**Miniature piezo linear positioning stage**

**Who needs it and why**
- Microscopy, probing and metrology labs must place small samples and probes to a fraction of a micrometre, in spaces where a motorised table doesn't fit.
- Positions are held for hours, so the stage must stay put without current.
- We expect to make 400 a year.

**Motion**
- Travel: at least 16 mm, with safe hard ends.
- Steps below 1 µm; at least 1 mm/s with a light load.
- Push: at least 4 N. Hold without current: at least 5 N.
- Moves 150 g in any attitude, including straight up.
- Straight within 2 µm over the travel with 150 g on it.

**Loads on the moving face**
- 25 N downwards or sideways, or a moment of 0.4 N·m.
- Loads wider than the stage must clear its body throughout the travel.

**Size**
- At most 46 x 34 x 14 mm, including the connector but not its plug.
- At most 45 g.

**Must fit**
- Host plate: four M3 threads on a 20 mm square in the underside.
- Loads: two M2.5 threads on the diagonal of a 10 mm square, and two 1.5 H7 dowel holes 10 mm apart.
- A second stage must bolt crosswise onto the first without an adapter.
- Our end bracket: two M2.5 threads 6 mm above the base and two 1.5 H7 holes 2 mm above it, each pair 10 mm apart, on one end.
- Our controller: one channel, any waveform up to 35 V, 3 kHz and 0.6 A peak, on one coaxial cable with an MMCX plug (IEC 61169-52). The cable must not move with the load.

**Environment**
- Clean room-temperature labs, 10 to 40 °C. No vacuum, liquids or user servicing.

**Design reasoning**

## What the brief fixes

Three demands shape the stage: 16 mm of travel in sub-micrometre steps, a hold without current, and one drive channel of 35 V and 3 kHz. Upright, 150 g weighs 1.5 N, so the 4 N push governs the drive. The guides must take 25 N, or 0.4 N·m; a rolling moment puts 0.4 / 0.022 = 18 N on each of two guides 22 mm apart, and a pitching or yawing one puts 0.2 N·m on each.

## Long travel from a stack that moves a micrometre

| Choice | Taken | Rejected, and why |
|---|---|---|
| Drive | Stick-slip: a slow stroke carries the load, a fast return slips | At 35 V the stack gives 1.2 µm, so a flexure lever needs over 13,000:1 for 16 mm. A walking drive needs several channels. A resonant motor needs tens of kHz |
| Stack | On the frame, moving a rod | On the carriage, its lead would flex and drag |
| Drive position | Between the guides | Below them, its 6 mm cover makes the 12.5 mm stage 18.5 mm high |
| Body | Floor and two end walls, open sides | Side walls of 2 mm with 0.5 mm gaps make 30 mm into 35 mm |
| Guides | Caged balls on round shafts | A plain 3 mm H7/h6 bush can have 16 µm of play against a 2 µm target |
| Clamp | Two opposed fingers | One spring needs 5 / 0.10 = 50 N sideways on the rod, and part of that bends the stack |

The 3 x 3 x 5 mm stack gives 5 µm at 150 V, so 5 x 35 / 150 = 1.2 µm here. I estimate a net step of 0.46 µm at 18 V; at 2.7 kHz that is 1.2 mm/s. Its 140 nF draws 140 nF x 35 V / 10 µs = 0.49 A on the fast edge.

## Fitting the travel into 40 mm

A 4 mm front wall, a 2.5 mm rear wall and 15 mm races leave 40 - 4 - 2.5 - 15 = 18.5 mm of travel. The races stand 0.25 mm proud of each carriage end and meet the walls. There the rod slips, so no limit switch is needed.

The floor is 3.5 mm thick. The carriage runs 0.5 mm above it and stands 0.5 mm above the walls, which lets wide loads pass.

## Guides that stay straight

The shafts are 2.98 mm in diameter and span 33.5 mm. With 0.74 N on each, FL³/192EI gives 0.19 µm of sag; a 2 mm shaft would sag 0.9 µm and use nearly half the allowance.

Each guide has 78 balls of 1.2 mm in 13 rows. The cage moves half as far as the carriage. If the full travel is run now and then, it can creep only 0.65 mm back to the rear wall and 2.1 mm forward to a stop ring; long work near one end lets it creep further. Within those limits eight rows remain within the race, the last at the edge of its lead-in in the worst case. Without the ring, forward creep could leave six.

The far shaft fits 3.0 mm bores and sets the line. The near one floats 0.06 mm each way in 3.1 mm bores until it is bonded where the carriage puts it.

## A grip that doesn't bend the stack

The rod spreads each fork finger by 0.25 mm. I estimate 31 N per finger, so the grip is 2 x 31 x 0.17 = 10.5 N, or 6.2 N at a friction of 0.10. The root sees about 31 x 6.05 / 0.27 = 700 MPa before stress concentration, which calls for hardened steel. Wear of 25 µm per pad costs 25 / 250, a tenth of the grip.

The alumina rod weighs 0.8 g; steel would weigh twice that and pull harder on the glued stack at each fast edge. A soft polyurethane bush holds the rod's far end sideways but yields along the travel.

## Leads without a moving loop

The MMCX socket sits in the front wall, 3 mm up. The stack's leads pass through notches in its anchor and turn down into a 6 mm square well. They are soldered there from below and potted. The carriage stays about 0.5 mm clear of them.

## Making 400 a year

Apart from a simple extrusion die for the rod, no piece justifies a mould or die at this volume.

| Piece | Material | Process and what it asks |
|---|---|---|
| Frame, carriage | Aluminium 6061-T6 | Mill, ream, anodise; open forms, bores reamed in line, masked |
| Guide shafts, races | Stainless 440C | Turn, harden, grind; plain cylinders and open bores |
| Ball cages | Brass C260 | Turn, drill, stake; ductile rims |
| Cage stops | Stainless 303 | Turn in one chucking |
| Friction fork | Stainless 420 | Turn, harden, grind hub, wire-cut fingers, lap pads; one profile |
| Anchor | Stainless 303 | Turn, mill notches, blacken |
| Drive rod | Alumina | Extrude, fire, grind, lap; one section |
| Stack cover | PEEK | Turn and bore from one end |
| Rod bush, potting | Polyurethane | Cast in place; cavities dammed below |

Bought: the stack with its leads, G5 balls in graded gauges, and the MMCX jack.

## Assembly: the rod goes in last

1. Choose balls 1 µm over the measured gap of shaft and race, load the cages and stake them.
2. Bond races and fork into the carriage; add the cages.
3. Bond the stack into the anchor. Bond the socket and anchor into the frame, solder and test the leads, pot the well and fit the cover.
4. Lower the carriage in and slide the shafts through the stop rings and cages. Bond the far shaft, run the carriage, then bond the near one and the rings.
5. Push the rod in from the rear, through the fork, and only then put epoxy on its end. With the carriage at the front stop, set the rod parallel to the travel within 5 µm while the joint cures.
6. Cast the rear bush, then run in and measure.

## Check against the brief

| Target | Verdict |
|---|---|
| 16 mm travel, hard ends | Hard ends met, 18.5 mm apart. Driven travel missed once a cage has crept too far: it stays short until the carriage is pushed to that end by hand. The brief rules out user servicing, so I ask the buyer whether this push is allowed; if not, the cages need gearing to the carriage, which has to be worked out and takes room |
| Steps below 1 µm, 1 mm/s | To be tested: 0.46 µm and 1.2 mm/s estimated at 18 V |
| 4 N push | Missed if friction is 0.10: only 3 N estimated there at 35 V, against about 4.5 N at 0.17. To give 4 N there too, the fork must pinch the rod with more than 31 N per finger; how much more has to be worked out, since it also loads the finger roots and the stack's joints |
| 5 N hold, no current | To be tested: 6.2 N at a friction of 0.10, 5.6 N after the wear above |
| 150 g in any attitude | To be tested: 1.5 N against the low estimate of 3 N |
| 2 µm straightness at 150 g | To be tested; shaft sag takes 0.19 µm |
| 25 N or 0.4 N·m | To be tested: ball pressure estimated at 3000 MPa under 30 N and 4600 MPa under 0.5 N·m, both with eight rows in the race. A cage that has crept further leaves fewer, and the pressure on those has to be worked out |
| Wide loads clear the body | Met: 0.5 mm |
| 46 x 34 x 14 mm | Met: 41.4 x 30 x 12.5 mm |
| 45 g | Met: about 34 g from the volumes |
| Host, load, crossed stage, bracket | Threads and hole patterns met; screws may enter the floor only 3.5 mm and the rear wall 2.5 mm. The bracket's two dowel holes are H7 with a position tolerance of 0.05 mm, like the floor's: the general tolerance of ±0.05 mm on their diameter could leave a dowel loose or keep it out. Fit of two dowels at once missed: each hole may sit 0.025 mm off, so a pair's pitch may be 0.05 mm out, and an H7 hole gives an h6 dowel at most 0.016 mm of play. The position tolerance of every pair, the carriage's too, must be tightened, or one dowel of each pair flattened |
| Controller and still cable | Met: 0.49 A on a straight 10 µs edge, 2.7 kHz, socket on the frame |
| 10 to 40 °C lab air | To be tested on the bonded joints |

Some weak spots remain. The stack has no axial preload, and a 35 V edge pulls it with an estimated 32 N. That is 32 / 9 = 3.6 MPa in the stack and at most 32 / 5.6 = 5.7 MPa in its joint with the chamfered rod end, so the controller must not sharpen that edge. That both last at 2.7 kHz isn't shown: the pull must be compared with the stack maker's tensile limit and the epoxy's fatigue strength, and if either is too low, the stack needs a preload spring. The grip has no adjuster and depends on lapped pads. The guides are unsealed. At 25 N the shafts sag about 3 µm, so the straightness target holds only for light loads.

Open points, not yet in the model that follows:
- Fork force: holds up release.
- Cage creep: holds up release until the cages are geared, or the buyer allows the push by hand and fewer than eight rows are shown to bear the load.
- Pull on the stack and pitch of the dowel holes: both hold up release.

design.py (build123d, millimetres) builds the pieces and their assembly, and ends with product, the parts list, where each made piece names the folder of its shop programs. Its other words: bodies: what moves as one, the first standing still; joins: how the copies of a body hold; joints: a tree, each at 0 in the pose drawn; after: joints that move first; holds_by: the pair that keeps a setting, or hand, or load; flexible: thin and springy; stops: copies that meet at the end of a range; couples: gears, screws, belts and cables; order: each copy with the way it comes from, and how far; show: about six seconds of the product at work; stands: false if it is held, hung or bolted down; mounted: what a wall, door or bench holds; set: formed after fitting; along: threaded on before the wire is fixed; planet: wheels on a carrier; in_place: wound, tied or threaded where it sits; carries: the load of its use; yearly: how many are made in a year; spec: the ratings, loads, sizes and flows of such a product; harnesses: wires and cables with their ends, holds and runs, cut to length; tolerances: datums, sizes and fits that matter, by piece.

FILE: design.py
"""Miniature piezo inertia linear stage: 18 mm of rated travel along x, on two ball guides."""
from math import cos, degrees, radians, sin, tan

from build123d import *


# Frame
LENGTH, WIDTH, HEIGHT = 40, 30, 12
FRONT_T, REAR_T, FLOOR_T = 4, 2.5, 3.5
CORNER_R, EDGE = 0.4, 0.2
AXIS_Z, SHAFT_Y = 8, 11
GUIDES = (SHAFT_Y, -SHAFT_Y)
MASTER_BORE, FLOAT_BORE = 3, 3.1  # the far shaft sets the line; the near one is bonded where the carriage puts it
GLUE_HOLE = 0.8
PIN_HOLE, PIN_DEPTH, PIN_Z = 1, 2, (5.5, 10)
ANCHOR_BORE, ROD_BORE = 5, FLOAT_BORE  # reamed in one set-up with the shaft bores; the rod floats until bonded
SOCKET_BORE, SOCKET_Z = 4, 3
WELL_W, WELL_R, WELL_X, WELL_DEPTH = 6, 1.5, 6, 7.2  # takes the leads, and the soldering iron from below

# Mounting faces: M3 on a 20 mm square; M2.5 and 1.5 H7 dowels at 10 mm for loads and crossed stages.
# Screws enter the floor 3.5 and the rear wall 2.5 at most.
MID_X, BASE_PITCH, PITCH = 20.5, 20, 10
BASE_THREAD, MOUNT_THREAD = 3, 2.5
DOWEL_D, DOWEL_DEPTH, TOP_DOWEL_DEPTH = 1.5, 3, 5
BOLT_HOLE, BOLT_CBORE, BOLT_CBORE_DEPTH = 2.9, 5, 2.5  # for ISO 4762 M2.5
REAR_THREAD_Z, REAR_DOWEL_Z = 6, 2
THREAD_AT = [(-PITCH / 2, PITCH / 2), (PITCH / 2, -PITCH / 2)]
BOLT_AT = [(x, -y) for x, y in THREAD_AT]

# Ball guides
BOND = 0.02  # play of a bonded seat, off the shaft
SHAFT_D, SHAFT_CHAMFER = MASTER_BORE - BOND, 0.3
BALL_D = 1.2  # the gauge that is 1 um over the measured gap of shaft and race is loaded, but drawn nominal
RACE_SEAT, RACE_L, RACE_CHAMFER = 6.5, 15, 0.15  # both ends stand proud of the carriage as stops
RACE_D, RACE_BORE, BALL_CIRCLE = RACE_SEAT - BOND, SHAFT_D + 2 * BALL_D, SHAFT_D + BALL_D
CAGE_D, CAGE_BORE, CAGE_L, CAGE_R, CAGE_X = 5.2, 3.2, 19.5, 0.4, 12.6
# If the full travel is run now and then, a cage can creep only 2.1 forward to its stop and 0.65 back
# to the rear wall, so eight rows stay in the race.
# They bear 30 N at 3000 MPa and 0.5 Nm at 4600 MPa; ball bushes on a plain shaft are rated at 5300 MPa.
ROWS, ROW_BALLS, ROW_PITCH, FIRST_ROW = 13, 6, 1.3, 1  # staggered
STOP_D, STOP_BORE, STOP_L = 4, 3.1, 2  # a ring on each shaft at the front wall; the race passes over it
POCKET_D, POCKET_TIP = 1.25, 1.3  # the drill's cone keeps a ball from falling inward
LIP_D, LIP_FROM, LIP_TO = 0.95, 2.4, 2.5  # the staked rim keeps it from falling out
DRILL_CONE = tan(radians(31)) / 2  # height of a 118 degree point, per diameter

# Carriage
CAR_L, CAR_H, CAR_Z = 14.5, 8.5, 4
CAR_AXIS = AXIS_Z - CAR_Z
REBATE_W, REBATE_H = 1.2, 1.5
DRIVE_BORE = 6.5
KEY_X, KEY_MOUTH = 4.6, 3.5  # a hex key reaches the two bolts in the floor through the carriage
KEY_AT = [(-KEY_X, -PITCH / 2), (KEY_X, PITCH / 2)]
KEY_HOLE, KEY_MOUTH_DEPTH = 2.6, 2.5  # narrower beside the drive bore

# Actuator: a sawtooth of 2.7 kHz with an edge of 10 us. At 18 V the calculated step is 0.46 um, or 1.2 mm/s; at 35 V
# it is 0.8 um against 4.5 N, and stalls at 6 N. As usual in such drives the stack is only epoxied: the edge pulls 3.5 MPa.
ANCHOR_D, ANCHOR_CHAMFER = ANCHOR_BORE - BOND, 0.1
COLLAR_T, SPIGOT_L = 0.4, 0.5  # the anchor's collar seats inside the wall, and its spigot centres the cover
STACK_X, STACK_SEAT = FRONT_T + COLLAR_T, 4.35  # a recess in the spigot centres the stack by its corners
STACK_W, STACK_L = 3, 5  # a usual stock size, with an electrode on each side
NOTCH_W, NOTCH_L = 2, 1.9  # a notch in each side of the anchor takes a lead
NOTCH_Y = (STACK_W + NOTCH_W) / 2
COVER_D, COVER_L = 6, 5.7
COVER_END, COVER_HOLE = 0.5, 3.3  # leads the rod onto the stack
# The rod goes in last, from the rear. Its epoxy cures with the carriage at the front stop, where the fork holds it
# on the stack and a jig holds its far end parallel to the travel within 5 um, so that the stack is left unbent.
ROD_D, ROD_L, ROD_CHAMFER = 2.97, 30, 0.15
# Soft polyurethane, 80 Shore A, is then cast round its far end: 2 N/um across without play, but only 0.15 N/um along.
BUSH_D, BUSH_DEPTH, BUSH_L = 3.5, 2, 1.8
ROD_X, BUSH_X = STACK_X + STACK_L, LENGTH - BUSH_DEPTH

# Friction fork: two spring fingers pinch the rod with 31 N each, and grip with 10 N at a friction of 0.17 (6 N at 0.1).
# Both drive the carriage without play, at 58 N/um. The flat pads leave the rod free in height, and follow it sideways
# at 0.55 N/um with the same total grip. The fingers are drawn free: the rod spreads each by 0.25, at 780 MPa.
HUB_SEAT, HUB_L, HUB_HOLE = 7, 1.5, 3.3
HUB_D, FORK_D, FORK_L = HUB_SEAT - BOND, 5.8, 8.3
ROOT_GAP, ROOT_T, ROOT_R = 3.6, 0.65, 0.3
TIP_GAP, PAD_T, PAD_L, PAD_ANGLE = 2.35, 0.3, 1.5, 4.5  # once spread, the pads lie flat on the rod

# Socket: MMCX jack; its mouth has the nominal sizes of IEC 61169-52, its body is of no one make
FLANGE_D, FLANGE_FLATS, FLANGE_T, SOCKET_TURN = 5.2, 4.4, 1.4, 45
MMCX_MOUTH = [(3.2, 0), (2.9, 0.3), (2.9, 0.9), (3.02, 1), (3.02, 1.4), (2.41, 1.6)]  # diameter, depth
MMCX_BORE, MMCX_DEPTH, MMCX_PIN = MMCX_MOUTH[-1][0], 2.6, 0.4
MMCX_CONTACT = 1.2  # from the mouth to the contact, which stands up into the plug's barrel
SOCKET_L, CONTACT_D, TAIL_L, TAG_Y, TAG_W = 4.4, 0.7, 1.6, 1.4, 0.3

# Wiring: the stack's own two leads, AWG 32 in PTFE that is etched to take glue. Its 140 nF draw 0.5 A on a 35 V edge, or
# 0.08 A rms. They run forward under the cover and turn down inside the front wall, 0.5 clear of the carriage at its stop.
LEAD_D, BEAD_R = 0.64, 0.8  # a lead, and its coated solder bead on the stack's electrode
LEAD_X, LEAD_Y, LEAD_R = 3.4, 1.85, 2.3  # where the leads come down, and the radius of their centre line
TO_GLUE, TO_PIN, TO_TAG = 4.5, 2.6, 2.05  # laid lengths; the lap joints take up what a cut strays
PIN_SLANT = 50  # from the upright: the red lead passes under the centre pin, on the side of the iron
POTTING_Z = 0.3  # the resin round the socket's tails stays clear of the mounting face

BELOW = (Align.CENTER, Align.CENTER, Align.MAX)
ABOVE = (Align.CENTER, Align.CENTER, Align.MIN)
WALLS = [(FRONT_T / 2, FRONT_T), (LENGTH - REAR_T / 2, REAR_T)]  # middle, thickness
POCKETS = [(360 / ROW_BALLS * (k + row % 2 / 2), FIRST_ROW + ROW_PITCH * row)
           for row in range(ROWS) for k in range(ROW_BALLS)]  # angle, distance from the cage's front
# The solder joints on the socket; each lead leaves along its plane's z
PIN_JOINT = Plane(Location((LEAD_X, 0, SOCKET_Z), (PIN_SLANT, 0, 0)) * Pos(0, -CONTACT_D / 2))
TAG_JOINT = Plane((LEAD_X, TAG_Y + TAG_W, SOCKET_Z - CONTACT_D / 2))


def across(x, way):
    """A plane square to the travel, whose coordinates are (way * y, z)."""
    return Plane((x, 0, 0), x_dir=(0, way, 0), z_dir=(way, 0, 0))


def make_frame():
    with BuildPart() as frame:
        with BuildSketch(), Locations((LENGTH / 2, 0)):
            RectangleRounded(LENGTH, WIDTH, CORNER_R)
        extrude(amount=FLOOR_T)
        with BuildSketch():
            for x, thickness in WALLS:
                with Locations((x, 0)):
                    RectangleRounded(thickness, WIDTH, CORNER_R)
        extrude(amount=HEIGHT)
        levels = frame.edges().group_by(Axis.Z)
        chamfer(levels[0] + levels[-1], EDGE)
        # Front wall; the shaft bores run on through the rear wall
        for y, z, d, depth in [(SHAFT_Y, AXIS_Z, MASTER_BORE, LENGTH), (-SHAFT_Y, AXIS_Z, FLOAT_BORE, LENGTH),
                               (0, AXIS_Z, ANCHOR_BORE, FRONT_T), (0, SOCKET_Z, SOCKET_BORE, WELL_X)]:
            with Locations(across(0, -1)), Locations((-y, z)):
                Hole(d / 2, depth)
        # Rear wall
        with Locations(across(LENGTH, 1)):
            with Locations((0, AXIS_Z)):
                CounterBoreHole(ROD_BORE / 2, BUSH_D / 2, BUSH_DEPTH, REAR_T)
            for z, d, depth in [(PIN_Z[1], PIN_HOLE, REAR_T), (REAR_THREAD_Z, MOUNT_THREAD, REAR_T),
                                (REAR_DOWEL_Z, DOWEL_D, DOWEL_DEPTH)]:
                with Locations((0, z)), GridLocations(PITCH, 0, 2, 1):
                    Hole(d / 2, depth)
        # Glue holes over the near shaft, and pin holes in the near side
        with Locations([(x, -SHAFT_Y, HEIGHT) for x, _ in WALLS]):
            Hole(GLUE_HOLE / 2, HEIGHT - AXIS_Z)
        with Locations(Plane.XZ.offset(WIDTH / 2)), Locations([(x, z) for x, _ in WALLS for z in PIN_Z]):
            Hole(PIN_HOLE / 2, PIN_DEPTH)
        # Floor
        with Locations((MID_X, 0, FLOOR_T)):
            with GridLocations(BASE_PITCH, BASE_PITCH, 2, 2):
                Hole(BASE_THREAD / 2)
            with Locations(THREAD_AT):
                Hole(MOUNT_THREAD / 2)
            with Locations(BOLT_AT):
                CounterBoreHole(BOLT_HOLE / 2, BOLT_CBORE / 2, BOLT_CBORE_DEPTH)
            with GridLocations(PITCH, 0, 2, 1):
                Hole(DOWEL_D / 2)
        with BuildSketch(), Locations((WELL_X, 0)):
            RectangleRounded(WELL_W, WELL_W, WELL_R)
        extrude(amount=WELL_DEPTH, mode=Mode.SUBTRACT)
    return frame.part


def make_carriage():
    with BuildPart() as carriage:
        with BuildSketch(Plane.YZ), Locations((0, CAR_H / 2)):
            RectangleRounded(WIDTH, CAR_H, CORNER_R)
        extrude(amount=CAR_L / 2, both=True)
        ends = carriage.edges().group_by(Axis.X)
        chamfer(ends[0] + ends[-1], EDGE)
        with Locations((0, WIDTH / 2, CAR_H)):
            Box(CAR_L, 2 * REBATE_W, REBATE_H, align=BELOW, mode=Mode.SUBTRACT)
        # Race seats, and the bore that runs over the cover and seats the fork at the rear
        with Locations(across(CAR_L / 2, 1)), Locations((0, CAR_AXIS)):
            CounterBoreHole(DRIVE_BORE / 2, HUB_SEAT / 2, HUB_L)
            with GridLocations(2 * SHAFT_Y, 0, 2, 1):
                Hole(RACE_SEAT / 2)
        # Load face
        with Locations((0, 0, CAR_H)):
            with Locations(THREAD_AT):
                Hole(MOUNT_THREAD / 2)
            with GridLocations(0, PITCH, 1, 2):
                Hole(DOWEL_D / 2, TOP_DOWEL_DEPTH)
            with Locations(KEY_AT):
                CounterBoreHole(KEY_HOLE / 2, KEY_MOUTH / 2, KEY_MOUTH_DEPTH)
    return carriage.part


def fork_gaps(stock=0):
    """The outlines (y, z, radius) of the slot between the fingers and of the room behind each"""
    root, tip = FORK_L - HUB_L, TIP_GAP / 2
    heel = tip + PAD_L * tan(radians(PAD_ANGLE))
    face = [(tip - stock, -1, 0), (tip - stock, 0, 0), (heel - stock, PAD_L, 0), (ROOT_GAP / 2, root, ROOT_R)]
    back = [(tip + PAD_T, -1, 0), (tip + PAD_T, 0, 0), (heel + PAD_T, PAD_L, 0), (ROOT_GAP / 2 + ROOT_T, root, ROOT_R),
            (HUB_D, root, 0), (HUB_D, -1, 0)]
    other_face, other_back = [[(-y, z, r) for y, z, r in reversed(side)] for side in (face, back)]
    return [face + other_face, back, other_back]


def make_fork():
    """A hub with two spring fingers that reach forward along the rod"""
    with BuildPart() as fork:
        Cylinder(FORK_D / 2, FORK_L, align=ABOVE)
        with Locations((0, 0, FORK_L)):
            Cylinder(HUB_D / 2, HUB_L, align=BELOW)
            Hole(HUB_HOLE / 2, HUB_L + ROOT_R)
        with BuildSketch(Plane.YZ) as gaps:
            for outline in fork_gaps():
                Polygon([(y, z) for y, z, _ in outline], align=None)
            fillet(gaps.vertices().group_by(Axis.Y)[-1].sort_by(Axis.X)[1:-1], ROOT_R)
        extrude(amount=HUB_D, both=True, mode=Mode.SUBTRACT)
    return fork.part


def make_shaft():
    with BuildPart() as shaft:
        Cylinder(SHAFT_D / 2, LENGTH, align=ABOVE)
        chamfer(shaft.edges().filter_by(GeomType.CIRCLE), SHAFT_CHAMFER)
    return shaft.part


def make_race():
    with BuildPart() as race:
        Cylinder(RACE_D / 2, RACE_L, align=ABOVE)
        Hole(RACE_BORE / 2)
        chamfer(race.edges().filter_by(GeomType.CIRCLE), RACE_CHAMFER)
    return race.part


def make_cage(mouth=LIP_D):
    with BuildPart() as pocket:
        with BuildSketch():
            Polygon((POCKET_TIP, 0), (CAGE_D, 0), (CAGE_D, mouth / 2), (LIP_TO, mouth / 2), (LIP_FROM, POCKET_D / 2),
                    (POCKET_TIP + DRILL_CONE * POCKET_D, POCKET_D / 2), align=None)
        revolve(axis=Axis.X)
    with BuildPart() as cage:
        Cylinder(CAGE_D / 2, CAGE_L, align=ABOVE)
        fillet(cage.edges().filter_by(GeomType.CIRCLE), CAGE_R)
        Hole(CAGE_BORE / 2)
        with Locations([Location((0, 0, z), angle) for angle, z in POCKETS]):
            add(pocket.part, mode=Mode.SUBTRACT)
    return cage.part


def make_ball():
    with BuildPart() as ball:
        Sphere(BALL_D / 2)
    return ball.part


def make_stop():
    with BuildPart() as stop:
        Cylinder(STOP_D / 2, STOP_L, align=ABOVE)
        Hole(STOP_BORE / 2)
    return stop.part


def make_anchor():
    with BuildPart() as anchor:
        Cylinder(ANCHOR_D / 2, STACK_X + SPIGOT_L, align=ABOVE)
        chamfer(anchor.edges().sort_by(Axis.Z)[0], ANCHOR_CHAMFER)
        with Locations((0, 0, FRONT_T)):
            Cylinder(COVER_D / 2, COLLAR_T, align=ABOVE)
        with Locations((0, 0, STACK_X + SPIGOT_L)):
            Hole(STACK_SEAT / 2, SPIGOT_L)
        with BuildSketch(Plane.XY.offset(STACK_X + SPIGOT_L)), Locations([(COVER_D / 2, y) for y in (NOTCH_Y, -NOTCH_Y)]):
            SlotCenterToCenter(COVER_D, NOTCH_W)
        extrude(amount=-NOTCH_L, mode=Mode.SUBTRACT)
    return anchor.part


def make_stack():
    with BuildPart() as stack:
        Box(STACK_W, STACK_W, STACK_L, align=ABOVE)
        with Locations((0, 0, STACK_L / 2)), GridLocations(0, STACK_W, 1, 2):
            Sphere(BEAD_R)
    return stack.part


def make_rod():
    with BuildPart() as rod:
        Cylinder(ROD_D / 2, ROD_L, align=ABOVE)
        chamfer(rod.edges().filter_by(GeomType.CIRCLE), ROD_CHAMFER)
    return rod.part


def make_cover():
    with BuildPart() as cover:
        Cylinder(COVER_D / 2, COVER_L, align=ABOVE)
        Cylinder(ANCHOR_BORE / 2, COVER_L - COVER_END, align=ABOVE, mode=Mode.SUBTRACT)
        Hole(COVER_HOLE / 2)
    return cover.part


def make_bush():
    with BuildPart() as bush:
        Cylinder(BUSH_D / 2, BUSH_L, align=ABOVE)
        with Locations((0, 0, ROD_X - BUSH_X)):
            add(make_rod(), mode=Mode.SUBTRACT)
    return bush.part


def make_socket():
    body = (SOCKET_BORE - BOND) / 2
    with BuildPart() as socket:
        with BuildSketch(Plane.XZ):
            Polygon((FLANGE_D / 2 - EDGE, 0), (FLANGE_D / 2, EDGE), (FLANGE_D / 2, FLANGE_T), (body, FLANGE_T), (body, SOCKET_L),
                    (MMCX_BORE / 2, SOCKET_L), *[(d / 2, z) for d, z in reversed(MMCX_MOUTH)], align=None)
        revolve(axis=Axis.Z)
        Box(FLANGE_FLATS, FLANGE_D, SOCKET_L, rotation=(0, 0, SOCKET_TURN), align=ABOVE, mode=Mode.INTERSECT)
        with Locations((0, TAG_Y, SOCKET_L)):  # ground tag
            Box(CONTACT_D, TAG_W, TAIL_L, align=ABOVE)
    return socket.part


def make_insulator():
    with BuildPart() as insulator:
        Cylinder(MMCX_BORE / 2, SOCKET_L - MMCX_DEPTH, align=ABOVE)
        Hole(CONTACT_D / 2)
    return insulator.part


def make_contact():
    with BuildPart() as contact:
        Cylinder(CONTACT_D / 2, SOCKET_L - MMCX_CONTACT + TAIL_L, align=ABOVE)
        Hole(MMCX_PIN / 2, TAIL_L)
    return contact.part


def make_potting():
    """Fills the well to the floor's top, round the socket's tails and the leads' ends"""
    with BuildPart() as potting:
        with BuildSketch(Plane.XY.offset(POTTING_Z)), Locations((WELL_X, 0)):
            RectangleRounded(WELL_W, WELL_W, WELL_R)
        extrude(amount=FLOOR_T - POTTING_Z)
        for x, tail in [(0, make_socket()), (MMCX_CONTACT, make_contact())]:
            with Locations(along(x - FLANGE_T, 0, SOCKET_Z)):
                add(tail, mode=Mode.SUBTRACT)
        with Locations(PIN_JOINT, TAG_JOINT):
            Cylinder(LEAD_D / 2, FLOOR_T, align=ABOVE, mode=Mode.SUBTRACT)
    return potting.part


def along(x, y=0, z=AXIS_Z):
    """Lays a round piece along the travel."""
    return Location((x, y, z), (0, 90, 0))


if __name__ == "__main__":
    shaft, race, cage, ball, stop = make_shaft(), make_race(), make_cage(), make_ball(), make_stop()
    seats = [Location((0, 0, z), angle) * Pos(BALL_CIRCLE / 2, 0) for angle, z in POCKETS]
    assembly = Compound(children=[
        Location() * make_frame(),  # Frame-1
        Location((MID_X, 0, CAR_Z)) * make_carriage(),  # Carriage-1
        *[along(0, y) * shaft for y in GUIDES],  # Guide shaft
        *[along(MID_X - RACE_L / 2, y) * race for y in GUIDES],  # Outer race
        *[along(CAGE_X, y) * cage for y in GUIDES],  # Ball cage
        *[along(CAGE_X, y) * seat * ball for y in GUIDES for seat in seats],  # Ball
        *[along(FRONT_T, y) * stop for y in GUIDES],  # Cage stop
        along(MID_X + CAR_L / 2 - FORK_L) * make_fork(),  # Friction fork-1
        along(0) * make_anchor(),  # Anchor-1
        along(STACK_X) * make_stack(),  # Piezo stack-1
        along(ROD_X) * make_rod(),  # Drive rod-1
        along(BUSH_X) * make_bush(),  # Rod bush-1
        along(STACK_X) * make_cover(),  # Stack cover-1
        along(-FLANGE_T, 0, SOCKET_Z) * make_socket(),  # Socket-1
        along(MMCX_DEPTH - FLANGE_T, 0, SOCKET_Z) * make_insulator(),  # Socket insulator-1
        along(MMCX_CONTACT - FLANGE_T, 0, SOCKET_Z) * make_contact(),  # Socket contact-1
        Location() * make_potting(),  # Potting-1
    ])


def balls(cage, angle=None):
    """The balls of a cage, or those of them that lie at one angle."""
    return [f"Ball-{k}" for k, (a, _) in enumerate(POCKETS, (cage - 1) * len(POCKETS) + 1) if angle in (None, a)]


def loaded_cage(cage):
    return {"group": f"loaded cage {cage}", "steps": [{"put": [f"Ball cage-{cage}"]}] + [
        {"put": balls(cage, a), "from": [0, sin(radians(a)), -cos(radians(a))], "travel": CAGE_D}
        for a in sorted({a for a, _ in POCKETS})]}


STROKE = [FRONT_T + RACE_L / 2 - MID_X, LENGTH - REAR_T - RACE_L / 2 - MID_X]  # until the races meet a wall
MID_BALL = ROWS // 2 * ROW_BALLS
ROLLER = {k: balls(k)[MID_BALL] for k in (1, 2)}
JACK = "MMCX bulkhead jack 50 ohm, solder tails, 170 V"
FRONT, REAR, TOP = [-1, 0, 0], [1, 0, 0], [0, 0, 1]
POLES = [("plus", -LEAD_Y), ("minus", LEAD_Y)]
TAILS = [("pin", "Socket contact-1", PIN_JOINT), ("tag", "Socket-1", TAG_JOINT)]
LOCATED = {"size": "H7", "position": 0.03}

product = {
    "name": "Miniature piezo linear positioning stage",
    "yearly": 400,
    "pieces": {
        "Frame": {"folder": "frame", "material": "aluminium 6061-T6", "finish": "anodised aluminium"},
        "Carriage": {"folder": "carriage", "material": "aluminium 6061-T6", "finish": "anodised aluminium"},
        "Guide shaft": {"folder": "shaft", "material": "stainless steel 440C", "finish": "stainless steel"},
        "Outer race": {"folder": "race", "material": "stainless steel 440C", "finish": "dark steel"},  # ends as hardened
        "Ball cage": {"folder": "cage", "material": "brass C260", "finish": "brass", "set": True},
        "Ball": {"bought": f"BALL {BALL_D}", "material": "stainless steel 440C", "grade": "ISO 3290 G5, gauges +1 to +5.5 um"},
        "Cage stop": {"folder": "stop", "material": "stainless steel 303", "finish": "stainless steel"},
        "Friction fork": {"folder": "fork", "material": "stainless steel 420", "finish": "stainless steel", "flexible": True},
        "Anchor": {"folder": "anchor", "material": "stainless steel 303", "finish": "blackened steel"},
        "Piezo stack": {"bought": "multilayer piezo stack actuator 3 x 3 x 5, 150 V, 5 um, 140 nF, 330 N, with AWG 32 etched PTFE leads",
                        "material": "ceramic PZT", "finish": "green paint", "grams": 0.35},
        "Drive rod": {"folder": "rod", "material": "ceramic Al2O3", "finish": "white ceramic"},
        "Rod bush": {"folder": "bush", "material": "cast polyurethane", "finish": "black rubber"},
        "Stack cover": {"folder": "cover", "material": "PEEK", "finish": "#f4f1e8 plastic"},
        "Socket": {"bought": JACK, "material": "brass C360", "finish": "gold", "grams": 0.35},
        "Socket insulator": {"bought": JACK, "material": "PTFE", "finish": "white plastic", "grams": 0.02},
        "Socket contact": {"bought": JACK, "material": "beryllium copper", "finish": "gold", "grams": 0.01},
        "Potting": {"folder": "potting", "material": "cast polyurethane", "finish": "black rubber"},
    },
    "bodies": {
        "frame": ["Frame-1"],  # with stack and rod, whose driving stroke is 1.2 um at most
        "carriage": ["Carriage-1", "Outer race-1", "Outer race-2", "Friction fork-1"],
        **{f"cage {k}": [f"Ball cage-{k}", *[b for b in balls(k) if b != ROLLER[k]]] for k in ROLLER},
        **{f"ball {k}": [ROLLER[k]] for k in ROLLER},
    },
    "joins": [[a, b, "glue"] for a, b in [
        ("Guide shaft-1", "Frame-1"), ("Guide shaft-2", "Frame-1"), ("Outer race-1", "Carriage-1"),
        ("Outer race-2", "Carriage-1"), ("Friction fork-1", "Carriage-1"), ("Anchor-1", "Frame-1"),
        ("Piezo stack-1", "Anchor-1"), ("Drive rod-1", "Piezo stack-1"), ("Stack cover-1", "Anchor-1"),
        ("Rod bush-1", "Frame-1"), ("Rod bush-1", "Drive rod-1"), ("Socket-1", "Frame-1"), ("Potting-1", "Frame-1"),
        *[(f"Cage stop-{k}", seat) for k in (1, 2) for seat in (f"Guide shaft-{k}", "Frame-1")]]],
    "joints": [
        {"name": "travel", "type": "slide", "on": "frame", "moves": "carriage", "at": [MID_X, 0, AXIS_Z], "axis": [1, 0, 0],
         "range": STROKE, "holds_by": ["Friction fork-1", "Drive rod-1"]},
        *[{"name": f"cage {k} travel", "type": "slide", "on": "frame", "moves": f"cage {k}", "at": [MID_X, y, AXIS_Z],
           "axis": [1, 0, 0], "range": [end / 2 for end in STROKE]} for k, y in enumerate(GUIDES, 1)],
        *[{"name": f"ball {k} roll", "type": "hinge", "on": f"cage {k}", "moves": f"ball {k}",
           "at": [CAGE_X + POCKETS[MID_BALL][1], y, AXIS_Z - BALL_CIRCLE / 2], "axis": [0, -1, 0]} for k, y in enumerate(GUIDES, 1)],
    ],
    "couples": [{"follows": joint, "drive": "travel", "ratio": ratio, "between": [ROLLER[k], track], "friction": True, "planet": True}
                for k in ROLLER for joint, ratio, track in [(f"ball {k} roll", degrees(1 / BALL_D), f"Outer race-{k}"),
                                                           (f"cage {k} travel", 0.5, f"Guide shaft-{k}")]],
    "stops": [{"joint": "travel", "at": end, "between": ["Outer race-1", "Frame-1"]} for end in STROKE],  # or the other race
    # The controller's coaxial cable plugs into the socket: the sawtooth on the centre pin, its return on the shell
    "harnesses": [{
        "name": "Stack leads", "after": "@actuator",
        "ends": {**{pole: {"on": "Piezo stack-1", "by": "lead", "at": [STACK_X + (STACK_L - BEAD_R) / 2, y, AXIS_Z], "out": FRONT}
                    for pole, y in POLES},
                 **{tail: {"on": copy, "by": "solder", "at": list(joint.origin), "out": list(joint.z_dir)}
                    for tail, copy, joint in TAILS}},
        # A bead of epoxy from each notch down the well's front face keeps the lead in the wall, and pull off its electrode
        "holds": {f"{pole} glue": {"by": "glue", "on": "Frame-1", "at": [LEAD_X, y, AXIS_Z - LEAD_R], "along": [0, 0, -1]}
                  for pole, y in POLES},
        "runs": [["plus", TO_GLUE, "plus glue", TO_PIN, "pin"], ["minus", TO_GLUE, "minus glue", TO_TAG, "tag"]],
        "wires": [["DRIVE", "pin.1", "plus.1", "AWG32 red PTFE", 0.1], ["GND", "tag.1", "minus.1", "AWG32 black PTFE", 0.1]]}],
    "order": [
        loaded_cage(1), loaded_cage(2),
        {"group": "slide", "steps": [
            {"put": ["Carriage-1"]},
            {"put": ["Outer race-1", "Outer race-2", "Friction fork-1"], "from": REAR, "travel": 20},
            {"put": ["@loaded cage 1"], "from": REAR, "travel": 20},
            {"put": ["@loaded cage 2"], "from": REAR, "travel": 20}]},
        {"group": "actuator", "steps": [
            {"put": ["Anchor-1"]},
            {"put": ["Piezo stack-1"], "from": REAR, "travel": 10}]},
        {"put": ["Frame-1"]},
        {"put": ["Socket-1", "Socket insulator-1", "Socket contact-1"], "from": FRONT, "travel": 10},
        {"put": ["@actuator"], "path": [[4.5, 0, 0], [0, 0, 10]]},  # its formed leads dip into the well and slide onto the tails
        {"put": ["Potting-1"], "in_place": "poured"},  # once the joints are soldered and the socket reads 140 nF
        {"put": ["Stack cover-1"], "path": [[8, 0, 0], [0, 0, 10]]},
        {"put": ["@slide"], "from": TOP, "travel": 15},
        {"put": ["Cage stop-1", "Cage stop-2"], "from": TOP, "travel": 15},  # threaded on and bonded with the shafts
        {"put": ["Guide shaft-1", "Guide shaft-2"], "from": FRONT, "travel": 45},  # the cages roll on and are pushed back
        {"put": ["Drive rod-1"], "from": REAR, "travel": 35},  # its end gets its epoxy once it shows in front of the carriage
        {"put": ["Rod bush-1"], "in_place": "poured"},
    ],
    "show": [{"move": {"travel": STROKE[1]}, "seconds": 1.5, "steady": True},
             {"move": {"travel": STROKE[0]}, "seconds": 3, "steady": True},
             {"move": {"travel": 0}, "seconds": 1.5, "steady": True}],
    "carries": [{"on": ["Carriage-1"], "newtons": 30}],
    "stands": False,
    "mounted": ["Frame-1"],
    "tolerances": {
        "Frame": {"general": "ISO 2768-fH", "datums": [[MID_X, 0, 0], [FRONT_T / 2, SHAFT_Y, AXIS_Z]],
                  "features": [*[{"at": [MID_X + x, 0, FLOOR_T / 2], "size": "H7", "position": 0.05} for x, _ in THREAD_AT],
                               *[{"at": [LENGTH - DOWEL_DEPTH / 2, y, REAR_DOWEL_Z], "size": "H7", "position": 0.05}
                                 for _, y in THREAD_AT],
                               *[{"at": [x, y, AXIS_Z], **LOCATED} for x, _ in WALLS for y in GUIDES],
                               {"at": [FRONT_T / 2, 0, AXIS_Z], "d": ANCHOR_BORE, **LOCATED},
                               {"at": [LENGTH - (REAR_T + BUSH_DEPTH) / 2, 0, AXIS_Z], "d": ROD_BORE, **LOCATED}]},
        "Carriage": {"general": "ISO 2768-fH", "datums": [[0, 0, CAR_H], [0, SHAFT_Y, CAR_AXIS]],
                     "features": [*[{"at": [0, y, CAR_H - 1], "size": "H7", "position": 0.05} for _, y in THREAD_AT],
                                  *[{"at": [0, y, CAR_AXIS], **LOCATED} for y in GUIDES],
                                  {"at": [(CAR_L - HUB_L) / 2, 0, CAR_AXIS], "d": HUB_SEAT, **LOCATED, "size": "H8"}]},
        "Friction fork": {"features": [{"at": [HUB_D / 2, 0, FORK_L - HUB_L / 2], "size": "h6"},
                                       *[{"at": [0, side * (TIP_GAP + PAD_L * tan(radians(PAD_ANGLE))) / 2, PAD_L / 2],
                                          "place": 0.01, "ra": 0.1} for side in (1, -1)]]},
        "Drive rod": {"features": [{"at": [ROD_D / 2, 0, ROD_L / 2], "size": "h5", "ra": 0.05}]},  # lapped straight within 5 um
        "Outer race": {"features": [{"at": [RACE_BORE / 2, 0, RACE_L / 2], "size": "H5", "ra": 0.1}]},
        "Guide shaft": {"features": [{"at": [SHAFT_D / 2, 0, LENGTH / 2], "size": "h5", "ra": 0.2}]},
    },
    "spec": {"size": [LENGTH + FLANGE_T, WIDTH, CAR_Z + CAR_H], "grams": 38, "volts": 35, "watts": 0.5, "range_c": [10, 40],
             "loads": [{"on": "Carriage-1", "newtons": 30, "way": [0, 1, 0]}, {"joint": "travel", "newtons": 4.5}],
             "mates": [["Frame-1", "holes 20"], ["Frame-1", "M3"], ["Carriage-1", "M2.5"],
                       ["Socket-1", "MMCX jack", [-FLANGE_T, 0, SOCKET_Z], FRONT]]},
}
